Hand-over note after the visit to the customer

They run remote visits and out-of-hours checks in showrooms, labs and small offices. They want a small indoor mecanum rover with a camera head and a gripper, driven from a web browser over the building's Wi-Fi. It has to slip sideways between furniture, look around, and pick up or move small things.

We would build about 30 a year, assembled and ready to run. It is a middle-priced product: cost matters, but not above serviceability.

What they need:
- Size: at most 400 mm long with the gripper, 240 mm wide and 350 mm high at any head position, so that it passes under their shelving.
- Mass: at most 2.5 kg. At least 12 mm clear under the belly.
- Speed: at least 0.5 m/s.
- Running time: 2.5 hours of mixed use, and a full charge within 4 hours.
- Gripper: lifts 0.15 kg, takes things up to 80 mm across, and picks them up from the floor.
- View: 130° to either side, from 40° down to 80° up, with the camera at least 230 mm above the floor when it looks level. It must work in unlit rooms.
- The driver wants a visible aiming spot and a distance reading out to 10 m.
- While it drives, it must sense obstacles all round, with no more than 30° hidden in total.

It must dock, rear end first, on their charging base. This gives 18 V and 2.5 A through two sprung contacts, 72 mm apart and 33 mm above the floor. Docking may be 5 mm off sideways or in height. Nothing else on the rover may touch the base before the contacts do.

Rooms are dry, with hard floors or thin carpet, and up to 30 °C. Their own technician will change batteries and broken parts with hand tools.

---

**Fitting drive, battery and scanner under 350 mm**

I size everything at 2.5 kg plus the 0.15 kg payload. That is 26 N on the floor. Four wheels on a stiff frame never share evenly, so I let one diagonal pair carry it all: 13 N a wheel.

Bought mecanum wheels of 60 mm are small enough for a low belly. The 0.5 m/s asks for 0.5 / (π × 0.06) = 2.65 turns a second, or 159 rpm. The pack falls to 9 V as it runs down, so the motor must reach 159 × 12 / 9 = 212 rpm at 12 V. A 20 mm gearmotor of 78:1 gives 180 rpm and would miss the speed below about 10.6 V. With 63:1 the same motor gives 180 × 78 / 63 = 223 rpm and 0.70 m/s at 12 V without load. Ramping the speed at 2.5 m/s² takes 2.65 × 2.5 × 0.03 / 4 = 0.05 N m a wheel, against 0.11 steady and 0.44 at stall.

The wheel hangs on the motor's own 4 mm D shaft, its middle 33.6 mm from the gearbox face. Sliding sideways adds about 10 N at the floor, 30 mm below the axle. The flat starts 2 mm out, where the bending is 13 × 31.6 + 10 × 30 = 711 N mm. On a section modulus of about 5 mm³ that is some 140 MPa, which steel carries at rest. It reverses with each turn, though, and the flat's end is a notch, so the fatigue life has to be worked out for the maker's steel. A separate axle with its own bearings would need a coupling in a space that is already full, so I keep the overhang unless that sum fails, and set each gearbox as near to the side wall as its bracket allows.

The run time at an average 20 W asks for 50 Wh. A three-cell pack of 5 Ah holds 55.5 Wh and measures 146 x 49 x 26. Lengthwise it does not fit: the front and rear motors leave 130 − 20 = 110 mm between them. Crosswise it does, in two wings that reach out between the wheels, where the gap is 70 mm and the wings take 56. So the chassis is a cross, 118 x 180 with wings 156 across, and the heaviest single item lies low in the middle.

Sensing all round needs a 360° laser scanner, and its place is the main layout choice. On top of the head it breaks the height limit: the head's highest corner already swings to 320 mm, and 41 mm more makes 361. On the deck, pushed as far back as it goes, its axis is 42.5 mm from the pan servo's 24.8 mm nose, which alone hides about 31°, its rounded corners counted. I therefore split the body. The chassis ends at 61 mm, the upper body starts at 86, and the scanner hangs upside down with its beam in the 25 mm slot, 73.5 mm above the floor. Four thin brass pillars bridge the slot. Wires must cross it too, so their duct stands edge-on to the scanner and in line with one pillar. Duct and pillar hide 9°, and the other three pillars about 3.7° each: 20° in all.

**A hand that reaches the floor**

The wrist axis is 108.5 mm high and the fingertips about 142 mm ahead of it. Tilted 45° down, the closed tips end about 1 mm above the floor. On an 80 mm object they end about 4 mm above it.

I use one type of bus servo for all joints but the wrist: 1.5 N m at stall, of which I count a fifth, 0.3 N m, as steady. With the payload 114.5 mm ahead of the wrist, it takes 0.15 × 9.81 × 0.1145 = 0.17 N m. The two finger servos add 0.05, and fingers and bracket about 0.05, so the wrist is asked for some 0.27. At the very tips it is 0.31, slightly over, and a tenth more for the fingers' rubber facings and my estimates makes 0.34. So the wrist alone has the stronger servo that comes in the same case: 1.8 N m at stall, 0.36 steady.

One servo with a linkage could close both fingers, but it would share its 0.3 N m between them: about 2 N at each tip. With a friction of 0.2 on two faces, the payload's 1.47 N needs 3.7 N. One servo per finger gives 0.3 / 0.073 = 4.1 N and lets the hand grip off centre, so I pay for the second servo. A small polished object with a friction of 0.1 would still need 7.4 N, nearly twice that. So 1 mm of rubber faces each blade up to the tip's edge: at a friction of some 0.5 it takes 1.47 / (2 × 0.5) = 1.5 N.

Head, wrist and fingers are forks. One cheek is screwed to the horn, and the other turns on an acetal bush on the servo's back, so the load does not hang on one side of the case. The horn screws fit holes drilled to 2.1 mm and key the link. The neck is the exception: it stands on the pan horn alone. The parts above it weigh about 0.14 kg, and a second bearing would add height.

**Leads across joints that turn**

The camera ribbon and the thin leads of rangefinder and laser leave the head in one free arch, 250 mm long, between a clamp on the head and one on the deck. Pan twists the arch and tilt bends it. The tilt servo's lead has its own ties and lies inside the arch. The gripper's leads are clamped under the wrist servo's holder, above the scanner's beam. Joints pull on clamps and ties, never on plugs.

**Power and the heat of charging**

With all nine motors stalled, the pack gives 4 × 1.64 + 4 × 1.5 + 2.2 for the wrist + 1 = 15.8 A, so fuse and main switch are 16 A types. They stand at most 7 mm proud in a niche of the rear bumper, 8.5 mm deep, safe from knocks. Two brass contacts wrap the bumper and are the rearmost rigid parts of the rover.

A bought charger module feeds rover and pack together. It loses 18 × 2.3 − 12.6 × 3 = 3.6 W inside a closed plastic box, and PETG softens near 70 °C. Vents in the belly would draw in dust and move little air. A soft thermal pad and a bent aluminium sheet spread the heat over roof and front wall instead.

**Thirty a year**

Moulds never pay at this volume. Chassis, body, deck, tray, head, neck, wrist and fingers are filament prints in PETG, each laid so that its bending runs along the layers where it matters. M3 screws into the prints run in heat-set inserts. Motor brackets, contacts and heat spreader are laser-cut and bent, since they carry load, current or heat. Wheel hubs and bushes are turned. A carrier board takes the motor bridges, bought controller, 5 V converter and inertial module, and the sockets of most leads. Computer, sensors, servos, motors, wheels and the fingers' facings are bought.

**Putting it together and opening it again**

Head and hand are built up first and mounted on the loose deck, where every screw can be reached, and their leads are drawn to length and clamped there. Chassis and upper body are joined by the pillars; then come duct, switch, contacts, charger, motors and wheels. The tray goes in with scanner and boards. The deck is held 80 mm above the body while its leads are plugged in, and then takes twelve screws. It lifts off the same way. The battery comes out from below after four screws.

**Check against the brief**

- Length 356 mm of 400 at the longest finger position, width 214 of 240 over the wheel bolts, height 320 of 350 at the worst tilt: met by all rigid parts. The head's free leads bow further astern when it looks up: to be tested.
- Mass: I budget 2.1 kg, but bought and metal parts come to some 1.7 and the prints to 0.6 to 0.8, depending on their infill, and the leads come on top: near the limit of 2.5, to be weighed. If it is over, the infill has to come down.
- Belly clearance 15 mm under the cover's screw heads, against 12: met.
- Speed 0.70 m/s at 12 V, about 0.65 at the pack's nominal 11.1 V and 0.53 at 9 V, all without load. If rolling takes a twentieth of the weight, 1.3 N, each wheel needs 1.3 × 0.03 / 4 = 0.01 N m. That is 3% of the 0.33 at stall that 9 V gives, and leaves 0.51 m/s, just 2% over the 0.5 on a guessed resistance: not shown yet. To be tested on hard floors and carpet with the pack run down; if it is slower, the motors need a faster gearing.
- Run time 55.5 / 20 = 2.8 h, with little reserve for an ageing pack: to be tested. Charge 5 / 1.9 = 2.6 h plus the taper, about 3 h of the 4: met on paper, if the pack stays below the 45 °C at which the charger stops.
- Payload: met for things some 45 to 70 mm wide, which sit between the blades and ask 0.27 N m of the wrist. Others are held by the tips, where the wrist is asked 0.30 to 0.31 N m, or 0.34 with the tenth on top, of its 0.36 steady: too close on estimates. The servo's heat has to be measured there, and a stronger one fitted if need be. Small polished things need 1.5 N on the rubber, of the 4.1 N steady grip: met on paper, to be tested on them.
- 80 mm objects from the floor: met if they stand well above the tips' 4 mm gap; missed for flat things such as cards. For them the facings need a thin lip that reaches the floor at every opening and gives way as the tips close. Its shape and thickness have to be found by trial.
- View ±150°, 45° down to 90° up, lens 268 mm high, against ±130°, 40°, 80° and 230 mm: met by the joints. The arch should clear the pan servo by about 7 mm throughout: to be tested.
- Unlit rooms: two infrared lamps, to be tested. Distance: a 12 m rangefinder, met by its rating on light surfaces, to be tested on dark ones. Aiming spot: a 1 mW laser module, to be tested in bright rooms.
- Obstacles: 20° of the allowed 30° hidden with the hand level, met for whatever crosses the beam at 73.5 mm. Lower or overhanging things are missed, and a lowered hand stands in the beam. The firmware must raise the hand for driving. Short-range sensors must cover the rest: their kind, number, places and leads have to be worked out.
- Docking: contact faces 16 mm wide and about 17 high take the 5 mm error, and stand 0.8 mm astern of the bumper: met, if the base stays lower than the head's free leads. The customer has to tell us its height.
- Heat at 30 °C: I expect the plastic to stay in the low sixties while charging, but that is a guess, and close to 70. To be measured, on the pack too; if either gets too warm, the spreader must grow or the charge current fall.
- Service with hand tools: met. Glue would keep the technician from changing laser and cable duct, so a clip with two screws holds the laser, and two screws hold the duct. Pads, finger facings and heat spreader are stuck on and come as self-adhesive spares, the spreader with a film over its whole face that peels off, since an air gap would hold back the charger's heat. The controller, converter and inertial module are soldered, so the carrier board is changed whole.
- Driving over Wi-Fi, sideways travel and thin carpet: to be tested.
- Price: not costed. Parts, prints and assembly have to be quoted for 30 a year.

Some weak spots stay open, but I allow no tipping, runaway or strong laser. There is no suspension, so a wheel can lift on uneven floors and sideways travel suffers: if it drifts too far in the trials, one pair of wheels needs a rocking mount. The overhung wheels load the gearboxes' bearings, whose wear has to be tested. There are no brakes, and no emergency stop beyond the main switch: the customer has to be asked whether bystanders need a stop button. The controller stops the wheels by itself when the Wi-Fi link or the computer fails. When the controller hangs, its watchdog resets it. Resistors on the carrier board hold the motor bridges off meanwhile, and they stay off until the driver's next command. Hard braking at about 4.3 m/s² would tip the loaded rover, and only the firmware's ramp prevents it. The ramp governs every stop, that after a lost link included, and bridges that are switched off let the wheels coast: to be tested from full speed with the payload. A 5 mW aiming laser would be class 3R, above the 1 mW usual for consumer pointers, so I fit a 1 mW module of class 2. It stays off until commanded.

To the buyer: the model that follows does not have the facings' lip and the short-range sensors yet, nor the firmware that raises the hand and governs the stops. All three hold up its release.

design.py (build123d, millimetres) builds the pieces and their assembly, and ends with product, the parts list, where each made piece names the folder of its shop programs. Its other words: bodies: what moves as one, the first standing still; joins: how the copies of a body hold; joints: a tree, each at 0 in the pose drawn; rolls: how it runs on the floor; cables: drawn only; order: each copy with the way it comes from, and how far; show: about six seconds of the product at work; along: threaded on before the wire is fixed; carries: the load of its use; yearly: how many are made in a year; spec: the ratings, loads, sizes and flows of such a product; drives: what moves each axis; tools: tool points with their payload. Part 1 of 4:

FILE: design.py
"""Rover with a pan and tilt camera head and a two-finger gripper. The front is -y, the robot's left +x."""

import math

from build123d import *


SIDES = (-1, 1)
CUT = Mode.SUBTRACT

# Printed walls, holes and inserts
WALL = 2.4
M2_HOLE, M25_HOLE, M3_HOLE = 2.4, 2.8, 3.4
PILOT_D, PILOT_DEPTH = 1.8, 6.5  # for 2.2 mm thread-forming screws
INSERT_D, INSERT_L, INSERT_DEPTH = 4, 5, 7  # M3 heat-set insert and its hole
BOSS_D = 9  # round an insert
SEAT_PLAY = 0.15  # a side, round a servo case
LEAD_IN = 0.5  # at the mouths of forks, pockets and bores
PLUG_GRIP = 0.04  # by which a plug is tight in its socket

# Bus servo, AX-12 pattern: the output is z, the horn at +z, and the case runs to -y
SERVO_W, SERVO_T = 32, 32
SERVO_NOSE, SERVO_TAIL = 11.5, 38.5  # from the output to the two ends
SERVO_CORE_W, SERVO_CORE_END = 24.8, 37.5
SERVO_FLANGE_T, SERVO_FLANGE_START, SERVO_WEB = 4, 2.5, 1.8  # the web lies over each nut
SERVO_HUMP_W, SERVO_HUMP_H, SERVO_HUMP_END = 20.6, 3, 33
SERVO_ROW, SERVO_PITCH, SERVO_FIRST = 13.5, 8, 6.5  # flange holes
SERVO_SIDE_HOLES = [(s * SERVO_ROW, -SERVO_FIRST - k * SERVO_PITCH) for k in range(4) for s in SIDES]
SERVO_END_HOLES = [(s * SERVO_PITCH, -36) for s in SIDES]
SERVO_CASE_SCREWS = [(s * 9.2, 9) for s in SIDES]
SERVO_SOCKETS = [(s * 5, -19) for s in SIDES]  # on the back
SERVO_PLUG = (9, 4, 8.5)  # three-way, 2.5 mm pitch
SERVO_SOCKET_DEPTH = 6
SERVO_SEAM_Z, SERVO_SEAM = 10.5, 0.3  # where the three shells meet
SERVO_FACE = SERVO_T / 2
SERVO_BACK = SERVO_FACE + SERVO_HUMP_H
HORN_D, HORN_FACE, HORN_PCD, HORN_THREAD = 22, 21, 16, 4.6
HORN_HOLES = [(HORN_PCD / 2, 0), (0, HORN_PCD / 2), (-HORN_PCD / 2, 0), (0, -HORN_PCD / 2)]
SERVO_SHAFT_D, SERVO_SHAFT_L = 8, 6
SERVO_BOSS_D, HUMP_PLAY = 14, 0.3  # the idler's seat on the back, and room round the raised panels
CASE_SCREW_SUNK, HORN_SCREW_SUNK, HORN_SCREW_HOLE = 1.3, 2.5, 9.5

# Forks of head, wrist and fingers
CHEEK_T, CHEEK_EYE = 3, 8
HORN_SINK_D, HORN_GRIP = 4.4, 1.8  # the horn screws' heads are sunk, and clamp so much
HORN_HOLE = 2.1  # drilled in a jig, so that the screws' shanks key the link to its horn
CRADLE_H, CRADLE_W, CRADLE_EASE = 1.2, 1.8, 0.3  # a ridge that stops and centres the horn's rim
MOUTH_L, MOUTH_DEPTH = 1.4, 0.8  # lead-in on a cheek's leading edge
THRUST_H = 1.6  # the boss on the idler's cheek of head and wrist
FORK_OUT = HORN_FACE + CHEEK_T
IDLER_D, IDLER_L, FINGER_IDLER_L, IDLER_PLAY = 8, 5.4, 3.8, 0.4
IDLER_FLANGE_D, IDLER_FLANGE_T, IDLER_BORE = 12, 1.5, 3.2

# Mecanum wheel, a catalogue size, and its hub: the axle is z, outward
WHEEL_D, WHEEL_W = 60, 32
WHEELBASE, TRACK = 130, 176
AXLE_Z = WHEEL_D / 2
ROLLERS, ROLLER_ANGLE = 8, 45
ROLLER_D, ROLLER_L = 12, 31
ROLLER_PITCH_R = (WHEEL_D - ROLLER_D) / 2
ROLLER_BORE, ROLLER_BUSH_D, ROLLER_BUSH_L = 3.2, 6, 31.4
PIN_D, TAB_SPAN = 3, 32  # a roller's axle between its shoulders
PIN_END_D, PIN_L, PIN_NUT_AF, PIN_NUT_H, PIN_NUT_COLLAR = 2, 40, 4, 1.6, 0.6  # M2, with a lock nut at each end
PLATE_T, PLATE_BEND_R = 1.2, 1.2
PLATE_GAP = WHEEL_W - 2 * PLATE_T
TAB_IN, TAB_OUT = 17.5, 27.3  # the ends of the tab's root, from the axle
TAB_TIP_R, TAB_HOLE = 2.6, 2.2
TOOTH_BACK, RELIEF_W = 6, 2  # where a tooth's back begins, and the slot beside its tab
TAB_APEX = TAB_SPAN / 2 / math.sin(math.radians(ROLLER_ANGLE)) - PLATE_GAP / 2 / math.tan(math.radians(ROLLER_ANGLE))
TAB_SETBACK = PLATE_BEND_R * math.tan(math.radians(ROLLER_ANGLE / 2))
TAB_BEND_START = TAB_APEX - TAB_SETBACK
TAB_REACH = (PLATE_GAP / 2 - TAB_SPAN / 2 * math.cos(math.radians(ROLLER_ANGLE))) / math.sin(math.radians(ROLLER_ANGLE)) - TAB_SETBACK
WHEEL_PCD, WHEEL_BOLTS, WHEEL_BOLT_HOLE = 23, 3, 3.2
SPACER_D, WHEEL_BORE = 32, 12.1
HUB_BOSS_D, HUB_BOSS_L, HUB_FLANGE_D, HUB_FLANGE_T = 14, 9, 30, 3
HUB_PILOT_D, HUB_PILOT_L, HUB_BORE = 11.9, 4, 4
HUB_SET_AT, HUB_SET_TURN, SET_SCREW_D, SET_SCREW_PITCH, SET_SCREW_L = 4.5, 60, 4, 0.7, 5
HUB_L = HUB_BOSS_L + HUB_FLANGE_T
EDGE_BREAK = 0.4

# Gearmotor, 20 mm pattern, and its bracket
MOTOR_D, MOTOR_GEARBOX_L, MOTOR_L, MOTOR_FLATS, MOTOR_END = 20, 18, 43, 15.5, 50
MOTOR_SHAFT_D, MOTOR_SHAFT_FLAT, MOTOR_SHAFT_L, MOTOR_BOSS_D, MOTOR_SCREWS = 3.98, 1.5, 18, 7, 15
MOTOR_SOCKET_X, MOTOR_SOCKET_Z, MOTOR_SOCKET_DEPTH = 13, -47.7, 5
MOTOR_PLUG = (3, 12.4, 7)  # six-way, 2 mm pitch
BRACKET_T, BRACKET_R, BRACKET_W, BRACKET_CORNER, MOTOR_PILOT_D = 2, 2, 36, 2, 7.2
BRACKET_DROP, BRACKET_RISE, BRACKET_FOOT = 5.8, 22, 15.5  # below and above the shaft, and along the motor
BRACKET_SCREW_AT, BRACKET_SCREW_SPAN, BRACKET_PLAY = 11, 27, 0.2

# Lower chassis
CHASSIS_W, CHASSIS_L, CHASSIS_H, CHASSIS_Z = 118, 180, 37, 24
WING_W, WING_L = 156, 56  # the wings are the ends of a bay for a 3-cell 5000 mAh pack
ROOF_T = 3
ROOF_Z = CHASSIS_Z + CHASSIS_H - ROOF_T
MOTOR_X = CHASSIS_W / 2 - WALL - BRACKET_PLAY - BRACKET_T  # the gearboxes stand as near to the wheels as the wall lets them
SHAFT_NOTCH_W, SHAFT_NOTCH_R = 21, 3  # round a motor's shaft and screw heads
COVER_H, COVER_INSET, COVER_SLOPE = 7, 1, 8
COVER_SCREWS = [(sx * 53, sy * 37) for sx in SIDES for sy in SIDES]
BATTERY = (146, 49, 26)
BATTERY_Z, BATTERY_REST_X, BATTERY_REST = 26, 42, (12, 45)
BATTERY_PLAY, BATTERY_RIBS = 0.3, (132, 28)  # a side, and the ribs' spans along and across the bay
BATTERY_PLUG, BATTERY_PLUG_AT, BATTERY_SOCKET_DEPTH, BATTERY_POLES = (15.5, 8, 16), (25, 13), 7, 7.2  # XT60
CHARGER, CHARGER_Y, CHARGER_SOCKET_H = (74, 30, 1.6), -68, 6
CHARGER_HOLES = [(sx * 34, sy * 12) for sx in SIDES for sy in SIDES]
SPREADER_W, SPREADER_L, SPREADER_DROP = 60, 60, 32  # between the charger's bosses, and inside its bend along roof and front wall
SPREADER_T, SPREADER_BEND_R, SPREADER_CORNER = 1, 1, 2
THERMAL_PAD = (SPREADER_W, CHARGER[1], 3)  # 2 W/m K and Shore 00 30, squeezed between the spreader and the charger's back
DOCK_PLUG, CHARGE_PLUG = (7.3, 4, 7.5), (9.8, 4, 7.5)  # two-way and three-way, 2.5 mm pitch
POWER_PLUG, POWER_PITCH = (24, 7, 14), 5.7  # four-way: pack plus, load plus, load minus, pack minus
POWER_SOCKET, POWER_SOCKET_X, POWER_SOCKET_DEPTH = (27, 12, 10.4), 18, 7  # on the charger
PAD = (30, 44, 8)  # squeezed by a quarter
LOGO = (52, 27, 2)
LOGO_Z, LOGO_SUNK, LOGO_CORNER, LOGO_PLAY = 39.5, 0.6, 2, 0.2
BUMPER_W, BUMPER_T, BUMPER_CHAMFER = 92, 10, 1  # on the rear wall; it carries the contacts behind everything else
NICHE_W, NICHE_Z, NICHE_DEPTH = 54, (31, 59), 8.5  # in the bumper, for switch and fuse
SWITCH_X, FUSE_X, PANEL_Z = 9.5, -16.5, 46
CONTACT_X, CONTACT_W, CONTACT_H, CONTACT_T, CONTACT_BEND_R = 36, 16, 20, 0.8, 0.8
CONTACT_FOOT, CONTACT_SCREW_AT, CONTACT_SCREW_SPAN, CONTACT_SHOULDER = 8.5, 5, 9, 2
CONTACT_TAB_W, CONTACT_TAB_L, CONTACT_SLOT = 4.8, 20, (5.6, 2.4)  # for a 4.8 x 0.8 push-on receptacle
FUSE_HOLE, FUSE_L = 12.5, 28  # panel holder for a 5 x 20 fuse
DUCT_R, DUCT_W, DUCT_T, DUCT_WALL, DUCT_FLANGE, DUCT_PLAY = 59, 24, 8, 1.4, 3, 0.2  # DUCT_R from the scanner's axis
DUCT_SEAT, DUCT_SCREW_SPAN = 2, 20  # a raised seat gives the screws of its flange enough thread

# Main switch, a standard 31 x 25 rocker
ROCKER_SWITCH_L = 31  # rim length, in front of the panel
ROCKER_SWITCH_W = 25  # rim width
ROCKER_SWITCH_RIM = 2.2  # rim thickness
ROCKER_SWITCH_CUT_L = 28.5  # cut-out length
ROCKER_SWITCH_CUT_W = 22  # cut-out width
ROCKER_SWITCH_PANEL_MIN = 0.8  # thinnest panel
ROCKER_SWITCH_PANEL_MAX = 3  # thickest panel
ROCKER_SWITCH_DEPTH = 17  # body depth behind the panel's front, without the tabs
ROCKER_SWITCH_TILT = 8  # tilt of the rocker to either side
ROCKER_SWITCH_TAB_W = 6.3  # width of the push-on tabs
ROCKER_SWITCH_TAB_L = 9  # length of the tabs
ROCKER_SWITCH_TABS = [[0, 0], [10, 0]]  # tabs' places, x and y
SWITCH_PANEL_T, SWITCH_CUT_PLAY = 1.6, 0.2

# Pillars, upper body and deck
PILLAR_L, PILLAR_AF, PILLAR_STUD = 25, 5.5, 6
PILLAR_HEAD_ROOM = 6.4  # round the screw under each pillar
PILLARS = [(sx * 49, sy * 85) for sx in SIDES for sy in SIDES]
DUCT_TURN = math.degrees(math.atan2(PILLARS[1][1], PILLARS[1][0]))  # edge-on to the scanner and in line with the rear right pillar: the two hide 9 degrees
BODY_W, BODY_L, BODY_CORNER, BODY_H = 160, 180, 21, 44
BODY_Z = CHASSIS_Z + CHASSIS_H + PILLAR_L
DECK_T = 4
DECK_UNDER = BODY_Z + BODY_H
DECK_Z = DECK_UNDER + DECK_T
TRAY_FRONT, TRAY_REAR = -46, 70  # the two rows of screws across the deck
SIDE_SCREWS = [(s * 74, y) for s in SIDES for y in (TRAY_FRONT, TRAY_REAR)]
RIM_SCREWS = PILLARS + SIDE_SCREWS
TRAY_POSTS = [(s * 24.5, y) for s in SIDES for y in (TRAY_FRONT, TRAY_REAR)]
HOLDER_SCREWS = [(s * 20, y) for s in SIDES for y in (-85, -75.5)]
VENTS, VENT_PITCH, VENT_W, VENT_H = 9, 8, 3, 24  # in the rear wall
DECK_WINDOW = (21.6, 9)  # under the pan servo's plugs

# Clamps and ties of the leads that move
CLAMP, CLAMP_CORNER, CLAMP_SCREW_SPAN = (38, 8, 2), 2, 32
CLAMP_WAY, CLAMP_GAP = 26, 3  # the leads' way under a clamp
CLAMP_PAD, CLAMP_PILOT_DEPTH = (25, 8, 4), 5.4  # foam, squeezed by a quarter beside the leads
DECK_CLAMP_AT, DECK_CLAMP_BOSS_H = (15, 31), 2
DECK_TIE_AT, DECK_TIE_RISE = (-8, -1, 10.5), 20  # on a fin of that clamp; the tilt servo's lead leaves it so many degrees upward
ARCH_SKEW = 15  # degrees to the left, at which the head's leads leave both their clamps
DECK_SLOT, DECK_SLOT_AHEAD, DECK_SLOT_EASE = (30, 8), 12, 1  # before the deck's clamp, and the chamfer on both its rims
TIE_W, TIE_T, TIE_HEAD = 2.5, 1, (5, 4.7, 3.6)  # cable tie 2.5 x 100
TIE_BAR, TIE_WINDOW, TIE_LUG_END = (2.35, 2.5), (3.2, 2), 4.5  # a tie goes through the window and round bar and lead
SERVO_LEAD_D = 2

# Scanner, tray and boards
SCANNER_D, SCANNER_H, SCANNER_BASE_H, SCANNER_HEAD_D, SCANNER_SCREW_SPAN = 76, 41, 19, 73, 40
SCANNER_OPENING = 79
TRAY_Z, TRAY_T, TRAY_X, TRAY_Y = 104, 3, (-71, 64), (-40, 63)
TRAY_BOSS_D, TRAY_BOSS_H, TRAY_CORNER = 6, 3.6, 4
TRAY_FEET = [(s * 52, y) for s in SIDES for y in (TRAY_FRONT, TRAY_REAR)]
TRAY_WINDOWS = [((-45, 0), (22, 44)), ((45, 0), (22, 44)), ((0, 48), (90, 12))]  # middle and size; air for the boards
BOARD_Z = TRAY_Z + TRAY_T + TRAY_BOSS_H
COMPUTER, COMPUTER_AT = (56, 85, 1.4), (36, 2.5)  # Raspberry Pi pattern, holes 58 x 49
COMPUTER_HOLES = [(s * 24.5, y) for s in SIDES for y in (-39, 19)]
COMPUTER_HEADER, COMPUTER_CAMERA = (-24.5, -10), (16.5, 2.5)
CARRIER, CARRIER_AT, CARRIER_CORNER, CARRIER_HOLE = (70, 102, 1.6), (-36, 11.5), 3, 2.7
CARRIER_HOLES = [(sx * 31, sy * 47) for sx in SIDES for sy in SIDES]
HEADER_PITCH, HEADER_H, MODULE_T = 2.54, 2.5, 1.6
CONTROLLER, CONTROLLER_AT = (52, 18), (-6, -5)
CONVERTER, CONVERTER_AT = (14, 7.6, 10.2), (20.5, 19)
INERTIAL, INERTIAL_AT = (26, 15.5), (-19, -28)
SOCKETS = {"supply": (21.5, 45.5), "charger": (21, 32), "front left": (-18.5, 43), "front right": (-18.5, 35), "rear left": (-2, 43), "rear right": (-2, 35),
           "head servos": (12, -28), "wrist servo": (-17.5, -45), "finger servos": (16, -45), "computer": (26, -37), "scanner": (-4, -45), "rangefinder": (28, 2), "laser": (29, -7)}
SOCKET_H = 6
SIGNAL_PLUG, SIGNAL_SOCKET_DEPTH = (8.4, 2.6, 6.5), 5  # four-way, on charger and rangefinder
SCANNER_PLUG = (10.4, 2.6, 6.5)  # five-way
HEADER_PLUG = (10.2, 2.6, 10)  # four-way, on the computer's 2.54 mm header; its lead leaves sideways
SCANNER_SOCKET_TURN, SCANNER_SOCKET_Z = 130, 9

# Pan servo, neck and head
PAN_Y, SEAT_T = -2, SERVO_HUMP_H
PAN_Z = DECK_Z + SEAT_T + SERVO_FACE
NECK_W, NECK_L, NECK_T, NECK_EAR_H, NECK_CORNER = 37, 25, 4, 5.3, 3
NECK_TIE_Y, NECK_WEB_W, NECK_WEB_T = 24.5, 12, 3  # behind the pan axis, on a webbed fin that carries the tilt servo's lead high over the pan servo
NECK_Z = PAN_Z + HORN_FACE
TILT_Z = NECK_Z + NECK_T + SERVO_TAIL
HEAD_NOD = 15  # degrees below level, as it stands
HEAD_HUB_R, HEAD_THROAT = 13.5, 18
YOKE_FRONT, YOKE_CHIN, YOKE_BACK, YOKE_TOP = -18, -13, 10, 19
BOX_W, BOX_BOTTOM, BOX_TOP, BOX_BACK = 37, 26, 49, 22
HEAD_CHAMFER = 2
TUNNEL_Z, RIBBON_SLOT, LEAD_HATCH = (29, 44), (18, 5), (14, 18)
HEAD_CLAMP_RISE, HEAD_CLAMP_AT = 45, 12.5  # the leads leave the tunnel upward; their clamp lies so far up the box's bevel
SADDLE_REACH, SADDLE_NOSE_R = 6.5, 1.5  # ahead of that clamp's middle
MAST_BACK, BROW_BACK, BROW_FRONT, BROW_W, BROW_Z, BROW_SHOULDER = -13, -20, -27, 41, 65, 83
BROW_FOOT, MAST_TOP = 63, 70
CROWN_W, CROWN_Z = 18, 93
LASER_D, LASER_L, LASER_Z, LASER_FRONT = 6, 18, 88, -40
HOOD_W, HOOD_FRONT, HOOD_BOTTOM, HOOD_CHAMFER = 10, -39, 83.2, 1.2
TEMPLE_L, TEMPLE_DROP = 6, 4  # the facets between brow and hood
LASER_SEAT_D, LASER_LEAD_D = 6.3, 4
LASER_CLIP_T, LASER_CLIP_SCREWS = 1.5, [(s * 6, (BROW_FRONT + BROW_BACK) / 2) for s in SIDES]
RANGER, RANGER_Z, RANGER_EAR_T, RANGER_SCREW_SPAN = (31.5, 18, 15.5), 75, 2, 36
RANGER_WINDOW, RANGER_WINDOW_X = (11.8, 11.5, 0.6), 7.3
RANGER_REAR, RANGER_REAR_CORNER, RANGER_SCOOP_D = (37, 9), 2.5, 5.4  # the wider half of its case
RANGER_LEAD_D = 10
CAMERA_Z, CAMERA_BOARD, CAMERA_BOSS_H, CAMERA_BOSS_D = 51.5, (25, 26, 1.2), 4, 5
CAMERA_HOLES = [(sx * 10.5, sz * 6.25) for sx in SIDES for sz in SIDES]  # camera pattern 21 x 12.5
CAMERA_Y = YOKE_FRONT - CAMERA_BOSS_H
LENS_D, LENS_L = 17, 24
LAMP_X, LAMP_BOARD_D, LAMP_BOARD_T, LAMP_D, LAMP_L = 30.5, 20, 1.4, 18, 12
LAMP_SENSOR_AT, CAMERA_SENSOR_AT = (19, -6), (-10, -13)
SENSOR_D, SENSOR_T, SENSOR_LEG_D, SENSOR_LEG_L, SENSOR_LEG_SPAN = 4.8, 3, 0.8, 7, 2.5

# Wrist and fingers
WRIST_Y, WRIST_Z = -112, 108.5
FINGER_X, FINGER_Y = SERVO_W / 2, -176.5
HOLDER_W, HOLDER_FRONT, HOLDER_BACK, NOTCH_PLAY = 48.4, 22.5, 43, 0.3  # behind the wrist axis
WRIST_W, WRIST_BACK, WRIST_HUB_R, WRIST_CHEEK_END, WRIST_TONGUE_W = 56, 19, 12, 1, 10.4
WRIST_TONGUE_END, WRIST_CHAMFER = 3.8, 2  # the tongue ends so far behind the finger axes
HOLDER_RECESS, HOLDER_LUG = 5, 7.5  # its front stands back, but for the lugs of two deck screws
HOLDER_INSERT_DEPTH = 5.6
HAND_LEAD_GAP = 8  # in the floor behind the holder, where the gripper's leads come up
HOLDER_CLAMP_AT = (4, 32)  # from the wrist axis; it keeps the gripper's leads above the scanner's beam
WRIST_TIE_R, WRIST_TIE_RISE, WRIST_LUG_L = 14, 20, 9  # the fingers' lead is tied ahead of the wrist axis and so many degrees above it, and points at it
FINGER_SPLAY = {"left finger": 36, "right finger": 39}  # outward from straight ahead, as they stand
FINGER_SHUT, FINGER_WIDE = -15.6, 54  # likewise, where the tips' facings meet and fully open
FINGER_HUB_R, FINGER_THROAT = 11, 16.5
FINGER_SHOULDER, FINGER_ROOT, FINGER_KNEE, FINGER_BACK = 20, 27, 60.5, 25.5
FINGER_HEEL, FINGER_WALL_START, FINGER_WEB_EDGE, FINGER_GUSSET = 6, 11, 4.5, 6
FINGER_LIP = 1  # the web ends square, so far past the pivot
FINGER_GAP = 0.4  # between the lower cheek and the servo's back
BLADE_H, BLADE_T, BLADE_TIP_L, BLADE_BEND, BLADE_TIP_R = 30, 5, 24.5, 45, 4
BLADE_TIP_H, BLADE_STEP, BLADE_CHAMFER = 25, (49, 54), 0.8
FACING_T, FACING_H = 1, 24  # rubber on the blade's inner face


def rect(u0, u1, v0, v1, mode=Mode.ADD):
    """A rectangle by its limits, in the open sketch."""
    with Locations(((u0 + u1) / 2, (v0 + v1) / 2)):
        Rectangle(abs(u1 - u0), abs(v1 - v0), mode=mode)


def discs(centres, d, mode=Mode.ADD):
    """Circles of one diameter, in the open sketch."""
    with Locations(*centres):
        Circle(d / 2, mode=mode)


def outline(*corners, mode=Mode.ADD):
    Polygon(*corners, align=None, mode=mode)


def even_outline(*corners):
    """An outline that is symmetric about the sketch's upright axis, from its right half."""
    outline(*corners, *[(-u, v) for u, v in reversed(corners)])


def tangent(point, radius, way):
    """Where a line from the point touches a circle about the origin, on the right (1) or the left (-1)."""
    turn = math.atan2(point[1], point[0]) + way * math.acos(radius / math.hypot(*point))
    return radius * math.cos(turn), radius * math.sin(turn)


def turned(point, degrees):
    c, s = math.cos(math.radians(degrees)), math.sin(math.radians(degrees))
    return point[0] * c - point[1] * s, point[0] * s + point[1] * c


def shifted(points, by):
    return [(u + by[0], v + by[1]) for u, v in points]


def level(z):
    """Sketch plane in x and y; it extrudes upward."""
    return Plane.XY.offset(z)


def flank(x):
    """Sketch plane in y and z; it extrudes toward +x."""
    return Plane.YZ.offset(x)


def front(y):
    """Sketch plane in x and z; it extrudes toward -y."""
    return Plane.XZ.offset(-y)


BRACKET_SCREWS = [(sx * (MOTOR_X - BRACKET_SCREW_AT), sy * WHEELBASE / 2 + k * BRACKET_SCREW_SPAN / 2) for sx in SIDES for sy in SIDES for k in SIDES]
REAR = CHASSIS_L / 2
BUMPER_Y = REAR + BUMPER_T
PANEL_Y = BUMPER_Y - NICHE_DEPTH
CONTACT_SCREWS = [(s * CONTACT_X + k * CONTACT_SCREW_SPAN / 2, BUMPER_Y - CONTACT_SCREW_AT) for s in SIDES for k in SIDES]
CHARGER_SCREWS = shifted(CHARGER_HOLES, (0, CHARGER_Y))
DUCT_SCREWS = [turned((DUCT_R, s * DUCT_SCREW_SPAN / 2), DUCT_TURN) for s in SIDES]
CHARGER_Z = ROOF_Z - TRAY_BOSS_H
SPREADER_Y, SPREADER_Z = WALL + SPREADER_T - CHASSIS_L / 2, ROOF_Z - SPREADER_T
BOARD_SCREWS = shifted(COMPUTER_HOLES, COMPUTER_AT) + shifted(CARRIER_HOLES, CARRIER_AT)
CLAMP_HOLES = [(s * CLAMP_SCREW_SPAN / 2, 0) for s in SIDES]
DECK_SEAT = Pos(*DECK_CLAMP_AT) * Rot(0, 0, -ARCH_SKEW)  # the clamps' seats, each in its piece; the leads run along y
HEAD_SEAT = Pos(0, YOKE_BACK, BOX_BOTTOM) * Rot(HEAD_CLAMP_RISE, 0, 0) * Pos(0, HEAD_CLAMP_AT)
HOLDER_SEAT = Pos(*HOLDER_CLAMP_AT, BODY_Z - WRIST_Z)
NECK_LUG = Plane(((NECK_W - TIE_BAR[0]) / 2, NECK_TIE_Y, NECK_T + NECK_EAR_H), (0, 1, 0), (1, 0, 0))  # the ties' lugs: the lead lies along x, on the edge y = 0
DECK_LUG = Plane(Pos(*DECK_TIE_AT) * Rot(DECK_TIE_RISE, 0, 0) * Rot(90, 90, 0))
WRIST_LUG = Plane(Rot(-WRIST_TIE_RISE, 0, 0) * Pos(FORK_OUT + TIE_WINDOW[1] + TIE_BAR[1], -WRIST_TIE_R) * Rot(0, 0, -90))
SCANNER_SCREWS = [(sx * SCANNER_SCREW_SPAN / 2, sy * SCANNER_SCREW_SPAN / 2) for sx in SIDES for sy in SIDES]
PAN_HOLES = SERVO_SIDE_HOLES + SERVO_END_HOLES
HOLDER_HOLES = SERVO_SIDE_HOLES[-2:] + SERVO_END_HOLES
FINGER_SERVO_HOLES = {s: SERVO_END_HOLES + [h for h in SERVO_SIDE_HOLES[:2] + SERVO_SIDE_HOLES[-2:] if h[0] * s > 0] for s in SIDES}
WHEEL_HOLES = [turned((WHEEL_PCD / 2, 0), k * 360 / WHEEL_BOLTS) for k in range(WHEEL_BOLTS)]
NECK_HORN, FORK_HORN, FINGER_HORN = level(NECK_T), Plane.ZY.offset(FORK_OUT), level(FORK_OUT)  # the outer faces of the plates that lie on the horns


# ---------------------------------------------------------------- Chassis and body


def cross(inset):
    """The chassis's plan, in the open sketch."""
    Rectangle(CHASSIS_W - 2 * inset, CHASSIS_L - 2 * inset)
    Rectangle(WING_W - 2 * inset, WING_L - 2 * inset)


def octagon(inset):
    """The upper body's plan, in the open sketch."""
    x, y, corner = BODY_W / 2 - inset, BODY_L / 2 - inset, BODY_CORNER - inset * (2 - math.sqrt(2))
    even_outline((x - corner, -y), (x, corner - y), (x, y - corner), (x - corner, y))


def duct_hole():
    with Locations(turned((DUCT_R, 0), DUCT_TURN)):
        SlotOverall(DUCT_W + 2 * DUCT_PLAY, DUCT_T + 2 * DUCT_PLAY, rotation=DUCT_TURN)


def duct_flange(at=(0, 0), turn=0):
    """The duct's flange with an ear for each screw, in the open sketch."""
    with Locations(at):
        SlotOverall(DUCT_W + 2 * DUCT_FLANGE, DUCT_T + 2 * DUCT_FLANGE, rotation=turn)
        SlotOverall(DUCT_SCREW_SPAN + TRAY_BOSS_D, TRAY_BOSS_D, rotation=turn + 90)


def wall_bosses(centres, toward=0):
    """Keeps bosses out of the room in the open sketch, each joined to the side wall (0) or end wall (90) beside it."""
    for x, y in centres:
        dx, dy = turned((math.copysign(BOSS_D / 2, y if toward else x), 0), toward)
        SlotCenterPoint((x + dx, y + dy), (x, y), BOSS_D, mode=CUT)


def make_chassis():
    roof, axle, pad = ROOF_Z - CHASSIS_Z, AXLE_Z - CHASSIS_Z, AXLE_Z + BRACKET_RISE - CHASSIS_Z
    bay = [size + 2 * BATTERY_PLAY for size in BATTERY[:2]]
    with BuildPart() as chassis:
        with BuildSketch():
            cross(0)
        extrude(amount=CHASSIS_H)
        with BuildSketch():  # open below
            cross(WALL)
            wall_bosses(COVER_SCREWS)
            discs(PILLARS, PILLAR_HEAD_ROOM)
        extrude(amount=roof, mode=CUT)
        with BuildSketch():  # ribs that locate the battery
            with GridLocations(BATTERY_RIBS[0], 0, 2, 1):
                Rectangle(WALL, WING_L)
            with GridLocations(0, BATTERY_RIBS[1], 1, 2):
                Rectangle(WING_W, WALL)
            Rectangle(*bay, mode=CUT)
        extrude(amount=roof)
        with BuildSketch(level(LEAD_IN)):
            Rectangle(*bay)
        extrude(amount=-LEAD_IN, taper=-45, mode=CUT)
        with BuildSketch(level(pad)):  # ribs out to the wall bear the whole of each motor bracket's foot
            for x, y in BRACKET_SCREWS:
                rect(x, math.copysign(CHASSIS_W / 2, x), y - BOSS_D / 2, y + BOSS_D / 2)
            discs(BRACKET_SCREWS, BOSS_D)
            discs(PILLARS, PILLAR_HEAD_ROOM, CUT)
        extrude(amount=roof - pad)
        with BuildSketch(level(roof)):  # bosses of the charger
            discs(CHARGER_SCREWS, TRAY_BOSS_D)
        extrude(amount=-TRAY_BOSS_H)
        with BuildSketch(level(CHARGER_Z - CHASSIS_Z)):
            discs(CHARGER_SCREWS, PILOT_D)
        extrude(amount=CLAMP_PILOT_DEPTH, mode=CUT)
        for z, holes in ((0, COVER_SCREWS), (pad, BRACKET_SCREWS)):
            with BuildSketch(level(z)):
                discs(holes, INSERT_D)
            extrude(amount=INSERT_DEPTH, mode=CUT)
        with BuildSketch(level(roof)):
            discs(PILLARS, M3_HOLE)
            duct_hole()
        extrude(amount=ROOF_T, mode=CUT)
        with BuildSketch(flank(0)):  # the motor shafts come in from below
            with GridLocations(WHEELBASE, 0, 2, 1):
                RectangleRounded(SHAFT_NOTCH_W, 2 * (axle + SHAFT_NOTCH_R + LEAD_IN), SHAFT_NOTCH_R)
        extrude(amount=CHASSIS_W / 2, both=True, mode=CUT)
        with BuildSketch(flank(0)):  # bumper
            outline((REAR, 0), (BUMPER_Y - BUMPER_CHAMFER, 0), (BUMPER_Y, BUMPER_CHAMFER), (BUMPER_Y, CHASSIS_H), (REAR, CHASSIS_H))
        extrude(amount=BUMPER_W / 2, both=True)
        with BuildSketch(front(BUMPER_Y)):  # its niche keeps knocks off the switch and the fuse
            rect(-NICHE_W / 2, NICHE_W / 2, *[z - CHASSIS_Z for z in NICHE_Z])
        extrude(amount=NICHE_DEPTH, mode=CUT)
        with BuildSketch(front(BUMPER_Y)):  # switch, fuse and the contacts' tabs
            with Locations((SWITCH_X, PANEL_Z - CHASSIS_Z)):
                Rectangle(ROCKER_SWITCH_CUT_L + SWITCH_CUT_PLAY, ROCKER_SWITCH_CUT_W)
            discs([(FUSE_X, PANEL_Z - CHASSIS_Z)], FUSE_HOLE)
            with Locations(*[(s * CONTACT_X, CONTACT_H + CONTACT_T / 2) for s in SIDES]):
                Rectangle(*CONTACT_SLOT)
        extrude(amount=BUMPER_T + WALL, mode=CUT)
        with BuildSketch(front(PANEL_Y - SWITCH_PANEL_T)):  # thinned for the switch's wedges
            with Locations((SWITCH_X, PANEL_Z - CHASSIS_Z)):
                Rectangle(ROCKER_SWITCH_L + 1, ROCKER_SWITCH_CUT_W)
        extrude(amount=PANEL_Y - SWITCH_PANEL_T - REAR + WALL, mode=CUT)
        with BuildSketch():
            discs(CONTACT_SCREWS, PILOT_D)
        extrude(amount=PILOT_DEPTH, mode=CUT)
        with BuildSketch(flank(LOGO_SUNK - WING_W / 2)):  # seat of the logo plate
            with Locations((0, LOGO_Z - CHASSIS_Z)):
                RectangleRounded(LOGO[0] + 2 * LOGO_PLAY, LOGO[1] + 2 * LOGO_PLAY, LOGO_CORNER + LOGO_PLAY)
        extrude(amount=-LOGO_SUNK, taper=-45, mode=CUT)
    return chassis.part


def make_battery_cover():
    """Closes the chassis from below and carries the battery."""
    end = CHASSIS_L / 2 - COVER_INSET
    with BuildPart() as cover:
        with BuildSketch():
            cross(COVER_INSET)
        extrude(amount=COVER_H)
        with BuildSketch(flank(0)):
            even_outline((end - COVER_SLOPE, 0), (end, COVER_H - 1), (end, COVER_H))
        extrude(amount=WING_W / 2, both=True, mode=Mode.INTERSECT)
        with BuildSketch(level(WALL)):
            cross(COVER_INSET + WALL)
            Rectangle(WING_W, 2 * (end - COVER_SLOPE), mode=Mode.INTERSECT)
            wall_bosses(COVER_SCREWS)
        extrude(amount=COVER_H, mode=CUT)
        with BuildSketch(flank(0)):  # its ends slope inside as well
            for s in SIDES:
                outline((s * (end - COVER_SLOPE), WALL), (s * (end - WALL), COVER_H), (s * (end - COVER_SLOPE), COVER_H))
        extrude(amount=CHASSIS_W / 2 - COVER_INSET - WALL, both=True, mode=CUT)
        with BuildSketch(level(WALL)):
            with GridLocations(2 * BATTERY_REST_X, 0, 2, 1):
                RectangleRounded(*BATTERY_REST, 2)
        extrude(amount=BATTERY_Z - (CHASSIS_Z - COVER_H) - WALL)
        with BuildSketch():
            discs(COVER_SCREWS, M3_HOLE)
        extrude(amount=COVER_H, mode=CUT)
    return cover.part


def make_battery_pad():
    """Foam between roof and battery."""
    with BuildPart() as pad:
        with BuildSketch():
            RectangleRounded(PAD[0], PAD[1], 3)
        extrude(amount=PAD[2])
    return pad.part


def make_logo_plate():
    with BuildPart() as plate:
        with BuildSketch():
            RectangleRounded(LOGO[0], LOGO[1], LOGO_CORNER)
        extrude(amount=LOGO[2])
    return plate.part


def make_charge_contact():
    """Its face, whose back lies on z = 0, meets the charging base's spring. The foot is screwed under the bumper, and the tab takes the lead inside, so no screw carries current."""
    t, top = CONTACT_T, CONTACT_H + CONTACT_T
    with BuildPart() as contact:
        with BuildSketch(flank(0)) as section:
            outline((-t, -CONTACT_FOOT), (0, -CONTACT_FOOT), (0, 0), (CONTACT_H, 0), (CONTACT_H, -CONTACT_TAB_L), (top, -CONTACT_TAB_L), (top, t), (-t, t))
            for corner, radius in (((0, 0), CONTACT_BEND_R), ((CONTACT_H, 0), CONTACT_BEND_R), ((-t, t), CONTACT_BEND_R + t), ((top, t), CONTACT_BEND_R + t)):
                fillet(section.vertices().sort_by_distance(corner)[0], radius)
        extrude(amount=CONTACT_W / 2, both=True)
        with BuildSketch():
            for s in SIDES:
                rect(s * CONTACT_TAB_W / 2, s * CONTACT_W, CONTACT_H - CONTACT_SHOULDER, top + t)
        extrude(amount=CONTACT_TAB_L, both=True, mode=CUT)
        with BuildSketch(front(0)):
            discs([(s * CONTACT_SCREW_SPAN / 2, -CONTACT_SCREW_AT) for s in SIDES], M2_HOLE)
        extrude(amount=t, mode=CUT)
    return contact.part


def make_motor_bracket():
    """An angle for a 20 mm gearmotor, whose face lies on z = 0; the foot lies at +y."""
    inside = BRACKET_RISE - BRACKET_T
    with BuildPart() as bracket:
        with BuildSketch(flank(0)) as section:
            outline((-BRACKET_DROP, 0), (inside, 0), (inside, -BRACKET_FOOT), (BRACKET_RISE, -BRACKET_FOOT), (BRACKET_RISE, BRACKET_T), (-BRACKET_DROP, BRACKET_T))
            fillet(section.vertices().sort_by_distance((inside, 0))[0], BRACKET_R)
            fillet(section.vertices().sort_by_distance((BRACKET_RISE, BRACKET_T))[0], BRACKET_R + BRACKET_T)
        extrude(amount=BRACKET_W / 2, both=True)
        fillet(bracket.edges().filter_by(Axis.Z).group_by(Axis.Y)[0] + bracket.edges().filter_by(Axis.Y).group_by(Axis.Z)[0], BRACKET_CORNER)
        with BuildSketch():
            Circle(MOTOR_PILOT_D / 2)
            discs([(s * MOTOR_SCREWS / 2, 0) for s in SIDES], M25_HOLE)
        extrude(amount=BRACKET_T, mode=CUT)
        with BuildSketch(front(BRACKET_RISE)):
            discs([(s * BRACKET_SCREW_SPAN / 2, -BRACKET_SCREW_AT) for s in SIDES], M3_HOLE)
        extrude(amount=BRACKET_T, mode=CUT)
    return bracket.part


def make_heat_spreader():
    """Hands the charger's heat to the chassis's roof and front wall; its inner faces lie on z = 0 and y = 0."""
    t = SPREADER_T
    with BuildPart() as spreader:
        with BuildSketch(flank(0)) as section:
            outline((-t, -SPREADER_DROP), (0, -SPREADER_DROP), (0, 0), (SPREADER_L, 0), (SPREADER_L, t), (-t, t))
            fillet(section.vertices().sort_by_distance((0, 0))[0], SPREADER_BEND_R)
            fillet(section.vertices().sort_by_distance((-t, t))[0], SPREADER_BEND_R + t)
        extrude(amount=SPREADER_W / 2, both=True)
        fillet(spreader.edges().filter_by(Axis.Z).group_by(Axis.Y)[-1] + spreader.edges().filter_by(Axis.Y).group_by(Axis.Z)[0], SPREADER_CORNER)
    return spreader.part


def make_cable_duct():
    """Leads the wires across the scanner's slot; the flange lies on z = 0."""
    with BuildPart() as duct:
        with BuildSketch():
            duct_flange()
        extrude(amount=DUCT_WALL)
        with BuildSketch():
            SlotOverall(DUCT_W, DUCT_T)
        extrude(amount=-(DUCT_SEAT + WALL + PILLAR_L + ROOF_T))
        chamfer(duct.edges().group_by(Axis.Z)[0], LEAD_IN)
        with BuildSketch():
            SlotOverall(DUCT_W - 2 * DUCT_WALL, DUCT_T - 2 * DUCT_WALL)
        extrude(amount=BODY_H, both=True, mode=CUT)
        chamfer(duct.faces().sort_by(Axis.Z)[-1].inner_wires()[0].edges(), LEAD_IN)
        with BuildSketch():
            discs([(0, s * DUCT_SCREW_SPAN / 2) for s in SIDES], M2_HOLE)
        extrude(amount=DUCT_WALL, mode=CUT)
    return duct.part


def make_upper_body():
    notch = HOLDER_W / 2 + NOTCH_PLAY
    with BuildPart() as body:
        with BuildSketch():
            octagon(0)
        extrude(amount=BODY_H)
        with BuildSketch(level(WALL)):
            octagon(WALL)
            wall_bosses(SIDE_SCREWS)
            wall_bosses(PILLARS, 90)
        extrude(amount=BODY_H, mode=CUT)
        with BuildSketch():
            rect(-notch, notch, -BODY_L / 2, WRIST_Y + HOLDER_BACK + HAND_LEAD_GAP)
        extrude(amount=BODY_H, mode=CUT)
        with BuildSketch():  # pedestals of the tray
            discs(TRAY_FEET, BOSS_D)
        extrude(amount=TRAY_Z - BODY_Z)
        with BuildSketch(level(TRAY_Z - BODY_Z)):
            discs(TRAY_FEET, INSERT_D)
        extrude(amount=-INSERT_DEPTH, mode=CUT)
        with BuildSketch():  # seat of the cable duct
            duct_flange(turned((DUCT_R, 0), DUCT_TURN), DUCT_TURN)
        extrude(amount=WALL + DUCT_SEAT)
        with BuildSketch():  # openings for scanner and wires, and the duct's screw holes
            Circle(SCANNER_OPENING / 2)
            duct_hole()
            discs(DUCT_SCREWS, PILOT_D)
        extrude(amount=WALL + DUCT_SEAT, mode=CUT)
        with BuildSketch(level(BODY_H)):
            discs(RIM_SCREWS, INSERT_D)
        extrude(amount=-INSERT_DEPTH, mode=CUT)
        with BuildSketch():
            discs(PILLARS, INSERT_D)
        extrude(amount=INSERT_DEPTH, mode=CUT)
        with BuildSketch(front(BODY_L / 2)):  # vents
            with Locations((0, BODY_H / 2)), GridLocations(VENT_PITCH, 0, VENTS, 1):
                SlotOverall(VENT_H, VENT_W, rotation=90)
        extrude(amount=WALL, mode=CUT)
    return body.part


def make_deck():
    slot, pilots = DECK_SEAT * Pos(0, -DECK_SLOT_AHEAD), [DECK_SEAT * Pos(*at) for at in CLAMP_HOLES]
    with BuildPart() as deck:
        with BuildSketch():
            octagon(0)
            discs(RIM_SCREWS + TRAY_POSTS + HOLDER_SCREWS, M3_HOLE, CUT)
            discs(shifted(PAN_HOLES, (0, PAN_Y)), M2_HOLE, CUT)
            with Locations((0, PAN_Y + SERVO_SOCKETS[0][1])):
                RectangleRounded(*DECK_WINDOW, 1.5, mode=CUT)
            with Locations(slot):
                SlotOverall(*DECK_SLOT, mode=CUT)
        extrude(amount=DECK_T)
        chamfer(deck.faces().sort_by(Axis.Z)[-1].outer_wire().edges(), EDGE_BREAK)
        rims = [face.inner_wires().sort_by_distance(slot.position)[0] for face in deck.faces().filter_by(Plane.XY)]
        chamfer([edge for rim in rims for edge in rim.edges()], DECK_SLOT_EASE)
        with BuildSketch():  # bosses for the screws of the deck clamp
            discs(pilots, TRAY_BOSS_D)
        extrude(amount=-DECK_CLAMP_BOSS_H)
        with BuildSketch():
            discs(pilots, PILOT_D)
        extrude(amount=DECK_T, both=True, mode=CUT)
    return deck.part


def clamp_outline():
    """A clamp's bar, in the open sketch."""
    RectangleRounded(CLAMP[0], CLAMP[1], CLAMP_CORNER)
    discs(CLAMP_HOLES, M25_HOLE, CUT)


def make_lead_clamp():
    """Shuts the leads' way in the head and under the servo holder, and takes their pull off the sockets."""
    with BuildPart() as clamp:
        with BuildSketch():
            clamp_outline()
        extrude(amount=CLAMP[2])
    return clamp.part


def tie_window():
    """In a lug's open sketch."""
    rect(-TIE_WINDOW[0] / 2, TIE_WINDOW[0] / 2, -TIE_BAR[1] - TIE_WINDOW[1], -TIE_BAR[1], CUT)


def make_deck_clamp():
    """The same bar on two feet lays the head's leads flat on the deck, pointing away from the pan servo; its fin carries the tilt servo's lead above them."""
    with BuildPart() as clamp:
        with BuildSketch(DECK_LUG):
            rect(-CLAMP[1], CLAMP[1], -DECK_TIE_AT[2], 0)
            tie_window()
        extrude(amount=TIE_BAR[0] / 2, both=True)
        with BuildSketch(level(CLAMP_GAP)):  # the fin ends with the bar
            clamp_outline()
        extrude(amount=DECK_TIE_AT[2], mode=Mode.INTERSECT)
        with BuildSketch():
            clamp_outline()
        extrude(amount=CLAMP_GAP + CLAMP[2])
        with BuildSketch():
            Rectangle(CLAMP_WAY, CLAMP[1])
        extrude(amount=CLAMP_GAP, mode=CUT)
    return clamp.part


def make_clamp_pad():
    """Foam between a clamp and its leads."""
    with BuildPart() as pad:
        with BuildSketch():
            RectangleRounded(CLAMP_PAD[0], CLAMP_PAD[1], 1)
        extrude(amount=CLAMP_PAD[2])
    return pad.part


def make_tray():
    """Stands on the body's pedestals, and its posts prop the deck; the boards stand on it and the scanner hangs under it."""
    height = DECK_UNDER - TRAY_Z
    with BuildPart() as tray:
        with BuildSketch() as plate:
            rect(*TRAY_X, *TRAY_Y)
            fillet(plate.vertices(), TRAY_CORNER)
            for x, y in TRAY_POSTS + TRAY_FEET:
                SlotCenterPoint((x, y / 2), (x, y), BOSS_D)
            discs(SCANNER_SCREWS + TRAY_FEET, M3_HOLE, CUT)
            for at, size in TRAY_WINDOWS:
                with Locations(at):
                    RectangleRounded(*size, TRAY_CORNER, mode=CUT)
        extrude(amount=TRAY_T)
        with BuildSketch():
            discs(TRAY_POSTS, BOSS_D)
        extrude(amount=height)
        with BuildSketch():
            discs(BOARD_SCREWS, TRAY_BOSS_D)
        extrude(amount=TRAY_T + TRAY_BOSS_H)
        with BuildSketch():
            discs(BOARD_SCREWS, PILOT_D)
        extrude(amount=TRAY_T + TRAY_BOSS_H, mode=CUT)
        with BuildSketch(level(height)):
            discs(TRAY_POSTS, INSERT_D)
        extrude(amount=-INSERT_DEPTH, mode=CUT)
    return tray.part


def make_carrier_board():
    """Carries the motor drivers and the branch fuses, and joins controller, converter, inertial board and all leads."""
    with BuildPart() as board:
        with BuildSketch():
            RectangleRounded(CARRIER[0], CARRIER[1], CARRIER_CORNER)
            discs(CARRIER_HOLES, CARRIER_HOLE, CUT)
        extrude(amount=CARRIER[2])
    return board.part


# ---------------------------------------------------------------- Wheels: bought ready built, on turned hubs


def tab_outline():
    """A tab beyond its bend, in the open sketch: the end of the bend lies on the first axis."""
    eye = (ROLLER_PITCH_R, TAB_REACH)
    flanks = [tangent((x - eye[0], -eye[1]), TAB_TIP_R, way) for x, way in ((TAB_OUT, 1), (TAB_IN, -1))]
    outline((TAB_IN, 0), (TAB_OUT, 0), *shifted(flanks, eye))
    discs([eye], 2 * TAB_TIP_R)
    discs([eye], TAB_HOLE, CUT)


def plate_outline():
    """The part of a side plate that stays flat, in the open sketch."""
    step = 360 / ROLLERS
    tooth = [(TAB_OUT, TOOTH_BACK), (TAB_OUT, TAB_BEND_START), (TAB_IN, TAB_BEND_START), (TAB_IN, TOOTH_BACK), (TAB_IN - RELIEF_W, TOOTH_BACK)]
    outline(*[turned(corner, k * step) for k in range(ROLLERS) for corner in tooth])
    discs([turned((TAB_IN - RELIEF_W / 2, TOOTH_BACK), k * step) for k in range(ROLLERS)], RELIEF_W, CUT)
    discs(WHEEL_HOLES, WHEEL_BOLT_HOLE, CUT)
    Circle(WHEEL_BORE / 2, mode=CUT)


def make_side_plate_right():
    """Its inner face lies on z = 0; the tabs bend down to stand square to the rollers."""
    hinge = Axis((0, TAB_BEND_START, -PLATE_BEND_R), (-1, 0, 0))
    with BuildPart() as tab:
        with BuildSketch(front(TAB_BEND_START)):
            rect(TAB_IN, TAB_OUT, 0, PLATE_T)
        revolve(axis=hinge, revolution_arc=ROLLER_ANGLE)
        with BuildSketch(Plane(Pos(hinge.position) * Rot(-ROLLER_ANGLE, 0, 0) * Pos(0, 0, PLATE_BEND_R))):
            tab_outline()
        extrude(amount=PLATE_T)
    with BuildPart() as plate:
        with BuildSketch():
            plate_outline()
        extrude(amount=PLATE_T)
        with PolarLocations(0, ROLLERS):
            add(tab.part)
    return plate.part


def make_side_plate_left():
    with BuildPart() as plate:
        add(mirror(make_side_plate_right(), Plane.XZ, mode=Mode.PRIVATE))
    return plate.part


def make_wheel_spacer():
    with BuildPart() as spacer:
        with BuildSketch():
            Circle(SPACER_D / 2)
            Circle(WHEEL_BORE / 2, mode=CUT)
        extrude(amount=PLATE_GAP)
        chamfer(spacer.edges().filter_by(GeomType.CIRCLE).group_by(SortBy.RADIUS)[-1], EDGE_BREAK)
        with BuildSketch():
            discs(WHEEL_HOLES, WHEEL_BOLT_HOLE)
        extrude(amount=PLATE_GAP, mode=CUT)
    return spacer.part

def make_wheel_hub():
    """For a 4 mm D shaft; the flange seats on z = 0."""
    bore, boss, flange, pilot, c = HUB_BORE / 2, HUB_BOSS_D / 2, HUB_FLANGE_D / 2, HUB_PILOT_D / 2, EDGE_BREAK
    with BuildPart() as hub:
        with BuildSketch(Plane.XZ):
            outline((bore + c, -HUB_L), (boss - c, -HUB_L), (boss, c - HUB_L), (boss, -HUB_FLANGE_T), (flange - c, -HUB_FLANGE_T), (flange, c - HUB_FLANGE_T),
                    (flange, -c), (flange - c, 0), (pilot, 0), (pilot, HUB_PILOT_L - c), (pilot - c, HUB_PILOT_L), (bore, HUB_PILOT_L), (bore, c - HUB_L))
        revolve(axis=Axis.Z)
        with BuildSketch():
            discs(WHEEL_HOLES, WHEEL_BOLT_HOLE)
        extrude(amount=-HUB_FLANGE_T, mode=CUT)
        with BuildSketch(Plane((0, 0, HUB_SET_AT - HUB_L), z_dir=(*turned((1, 0), HUB_SET_TURN), 0))):  # M4
            Circle(SET_SCREW_D / 2)
        extrude(amount=boss, mode=CUT)
    return hub.part


def roller_end_radius():
    """At its ends the barrel just touches the wheel's round outline."""
    tilt = math.radians(ROLLER_ANGLE)
    along = lambda u: ROLLER_PITCH_R * math.cos(tilt) ** 2 / math.sin(tilt) * math.tan(u) + WHEEL_D / 2 * math.sin(tilt) * math.sin(u)
    u = min((math.radians(k / 10) for k in range(400)), key=lambda u: abs(along(u) - ROLLER_L / 2))
    return round(math.hypot(1, math.cos(tilt) * math.tan(u)) * (WHEEL_D / 2 * math.cos(u) - ROLLER_PITCH_R), 1)


def make_roller_tread():
    """Rubber on a plain bush, whose ends stand proud of it; the two are drawn as one."""
    end, half = roller_end_radius(), ROLLER_L / 2
    with BuildPart() as tread:
        with BuildSketch(Plane.XZ):
            with BuildLine():
                ThreePointArc((end, -half), (ROLLER_D / 2, 0), (end, half))
                Polyline((end, half), (ROLLER_BORE / 2, half), (ROLLER_BORE / 2, -half), (end, -half))
            make_face()
            rect(ROLLER_BORE / 2, ROLLER_BUSH_D / 2, -ROLLER_BUSH_L / 2, ROLLER_BUSH_L / 2)
        revolve(axis=Axis.Z)
    return tread.part


def make_roller_axle():
    """Its shoulders stand between two tabs; it is drawn as one with its lock nuts."""
    seat = TAB_SPAN / 2 + PLATE_T
    with BuildPart() as axle:
        Cylinder(PIN_D / 2, TAB_SPAN)
        Cylinder(PIN_END_D / 2, PIN_L)
        for s in SIDES:
            with BuildSketch(level(s * seat)):
                RegularPolygon(PIN_NUT_AF / 2, 6, major_radius=False, rotation=30)
            extrude(amount=s * PIN_NUT_H)
            with BuildSketch(level(s * (seat + PIN_NUT_H))):
                Circle(0.45 * PIN_NUT_AF)
            extrude(amount=s * PIN_NUT_COLLAR)
    return axle.part


# ---------------------------------------------------------------- Neck, head, wrist and fingers


def radial(face, angle):
    """Sketch plane through a cheek's axis: outward from the axis at that angle, and along the face's normal."""
    return Plane(face.location * Rot(0, 0, angle) * Rot(90, 0, 0))


def horn_seat(outer_face, cradle, thickness=CHEEK_T):
    """Four sunk screw holes round an eye, in a plate that lies on a horn; that plane's normal points outward. Between two angles a cradle takes the horn's rim."""
    rim, tip = HORN_D / 2 + SEAT_PLAY, -thickness - CRADLE_H
    with BuildSketch(radial(outer_face, cradle[0])) as ridge:
        outline((rim, -thickness), (rim, tip + CRADLE_EASE), (rim + CRADLE_EASE, tip), (rim + CRADLE_W - 2 * CRADLE_EASE, tip), (rim + CRADLE_W, -thickness))
    revolve(ridge.sketch.faces(), Axis(outer_face.origin, outer_face.z_dir), cradle[1] - cradle[0])
    with Locations(outer_face):
        Cylinder(CHEEK_EYE / 2, thickness, align=(Align.CENTER, Align.CENTER, Align.MAX), mode=CUT)
        with Locations(*HORN_HOLES):
            CounterBoreHole(HORN_HOLE / 2, HORN_SINK_D / 2, thickness - HORN_GRIP, thickness)


def idler_seat(outer_face, boss=0):
    """The bore in a cheek, with a lead-in on the face that the bush enters; that plane's normal points outward. A boss with sloping flanks fills the gap to the servo's back."""
    bore = (IDLER_D + IDLER_PLAY) / 2
    if boss:
        with Locations(outer_face.offset(-CHEEK_T - boss / 2)):
            Cone(SERVO_BOSS_D / 2, SERVO_BOSS_D / 2 + boss, boss)
    with Locations(outer_face):
        CounterSinkHole(bore, bore + LEAD_IN, CHEEK_T + boss, 90)


def cheek_mouth(outer_face, angle, radius):
    """A lead-in inside the edge of a cheek that goes over the servo first."""
    with BuildSketch(radial(outer_face, angle)) as wedge:
        outline((radius - MOUTH_L, -CHEEK_T), (radius + MOUTH_L, -CHEEK_T), (radius + MOUTH_L, 2 * MOUTH_DEPTH - CHEEK_T))
    extrude(wedge.sketch, amount=radius, both=True, mode=CUT)


def tie_lug(plane, back, depth):
    """A thin plate with a window for a cable tie, from x = back to past the window."""
    with BuildSketch(plane) as lug:
        rect(back, -math.copysign(TIE_LUG_END, back), -depth, 0)
        chamfer(lug.vertices().sort_by_distance((-back, 0))[0], 2 * LEAD_IN)
        tie_window()
    extrude(lug.sketch, amount=TIE_BAR[0] / 2, both=True)


def servo_outline():
    """A servo's flange, in the open sketch."""
    half, core = SERVO_W / 2, SERVO_CORE_W / 2
    even_outline((core - 0.5, -SERVO_TAIL), (half, half - core + 0.5 - SERVO_TAIL), (half, -SERVO_FLANGE_START), (core, -SERVO_FLANGE_START + 2))


def servo_core(inset=0, mode=Mode.ADD):
    with Locations((0, (SERVO_NOSE - SERVO_CORE_END) / 2)):
        RectangleRounded(SERVO_CORE_W - 2 * inset, SERVO_NOSE + SERVO_CORE_END - 2 * inset, 3 - inset, mode=mode)


def make_pan_seat():
    hump = SERVO_HUMP_W / 2 + HUMP_PLAY
    with BuildPart() as seat:
        with BuildSketch():
            servo_outline()
            servo_core()
            rect(-hump, hump, -SERVO_HUMP_END - HUMP_PLAY, -SERVO_FIRST, CUT)
            SlotCenterPoint((0, -SERVO_FIRST / 2), (0, 0), SERVO_BOSS_D + 2 * HUMP_PLAY, mode=CUT)
            discs(PAN_HOLES, M2_HOLE, CUT)
        extrude(amount=SEAT_T)
    return seat.part


def make_neck_bracket():
    """Stands on the pan horn, grips the tail of the tilt servo and carries that servo's lead."""
    gap, hole_z, top = SERVO_FACE + SEAT_PLAY, NECK_T + SERVO_TAIL + SERVO_END_HOLES[0][1], NECK_T + NECK_EAR_H
    with BuildPart() as neck:
        with BuildSketch(front(0)) as section:
            rect(-NECK_W / 2, NECK_W / 2, 0, top)
            fillet(section.vertices().group_by(Axis.Y)[0], NECK_CORNER)
            rect(-gap, gap, NECK_T, top, CUT)
            chamfer(section.vertices().group_by(Axis.Y)[-1].sort_by(Axis.X)[1:3], LEAD_IN)
        extrude(amount=NECK_L / 2, both=True)
        with BuildSketch(flank(0)):
            discs([(y, hole_z) for y, _ in SERVO_END_HOLES], M2_HOLE)
        extrude(amount=NECK_W / 2, both=True, mode=CUT)
        tie_lug(NECK_LUG, NECK_L / 2 - NECK_TIE_Y, top - NECK_CORNER)
        with BuildSketch(level(NECK_T)):  # its web
            x, end = NECK_LUG.origin.X, NECK_TIE_Y + TIE_LUG_END
            outline((x - NECK_WEB_W, NECK_L / 2), (x, NECK_L / 2), (x, end), (x - TIE_BAR[0], end))
        extrude(amount=-NECK_WEB_T)
        horn_seat(NECK_HORN, (-225, 45), NECK_T)
        split(bisect_by=front(-NECK_L / 2), keep=Keep.BOTTOM)
    return neck.part
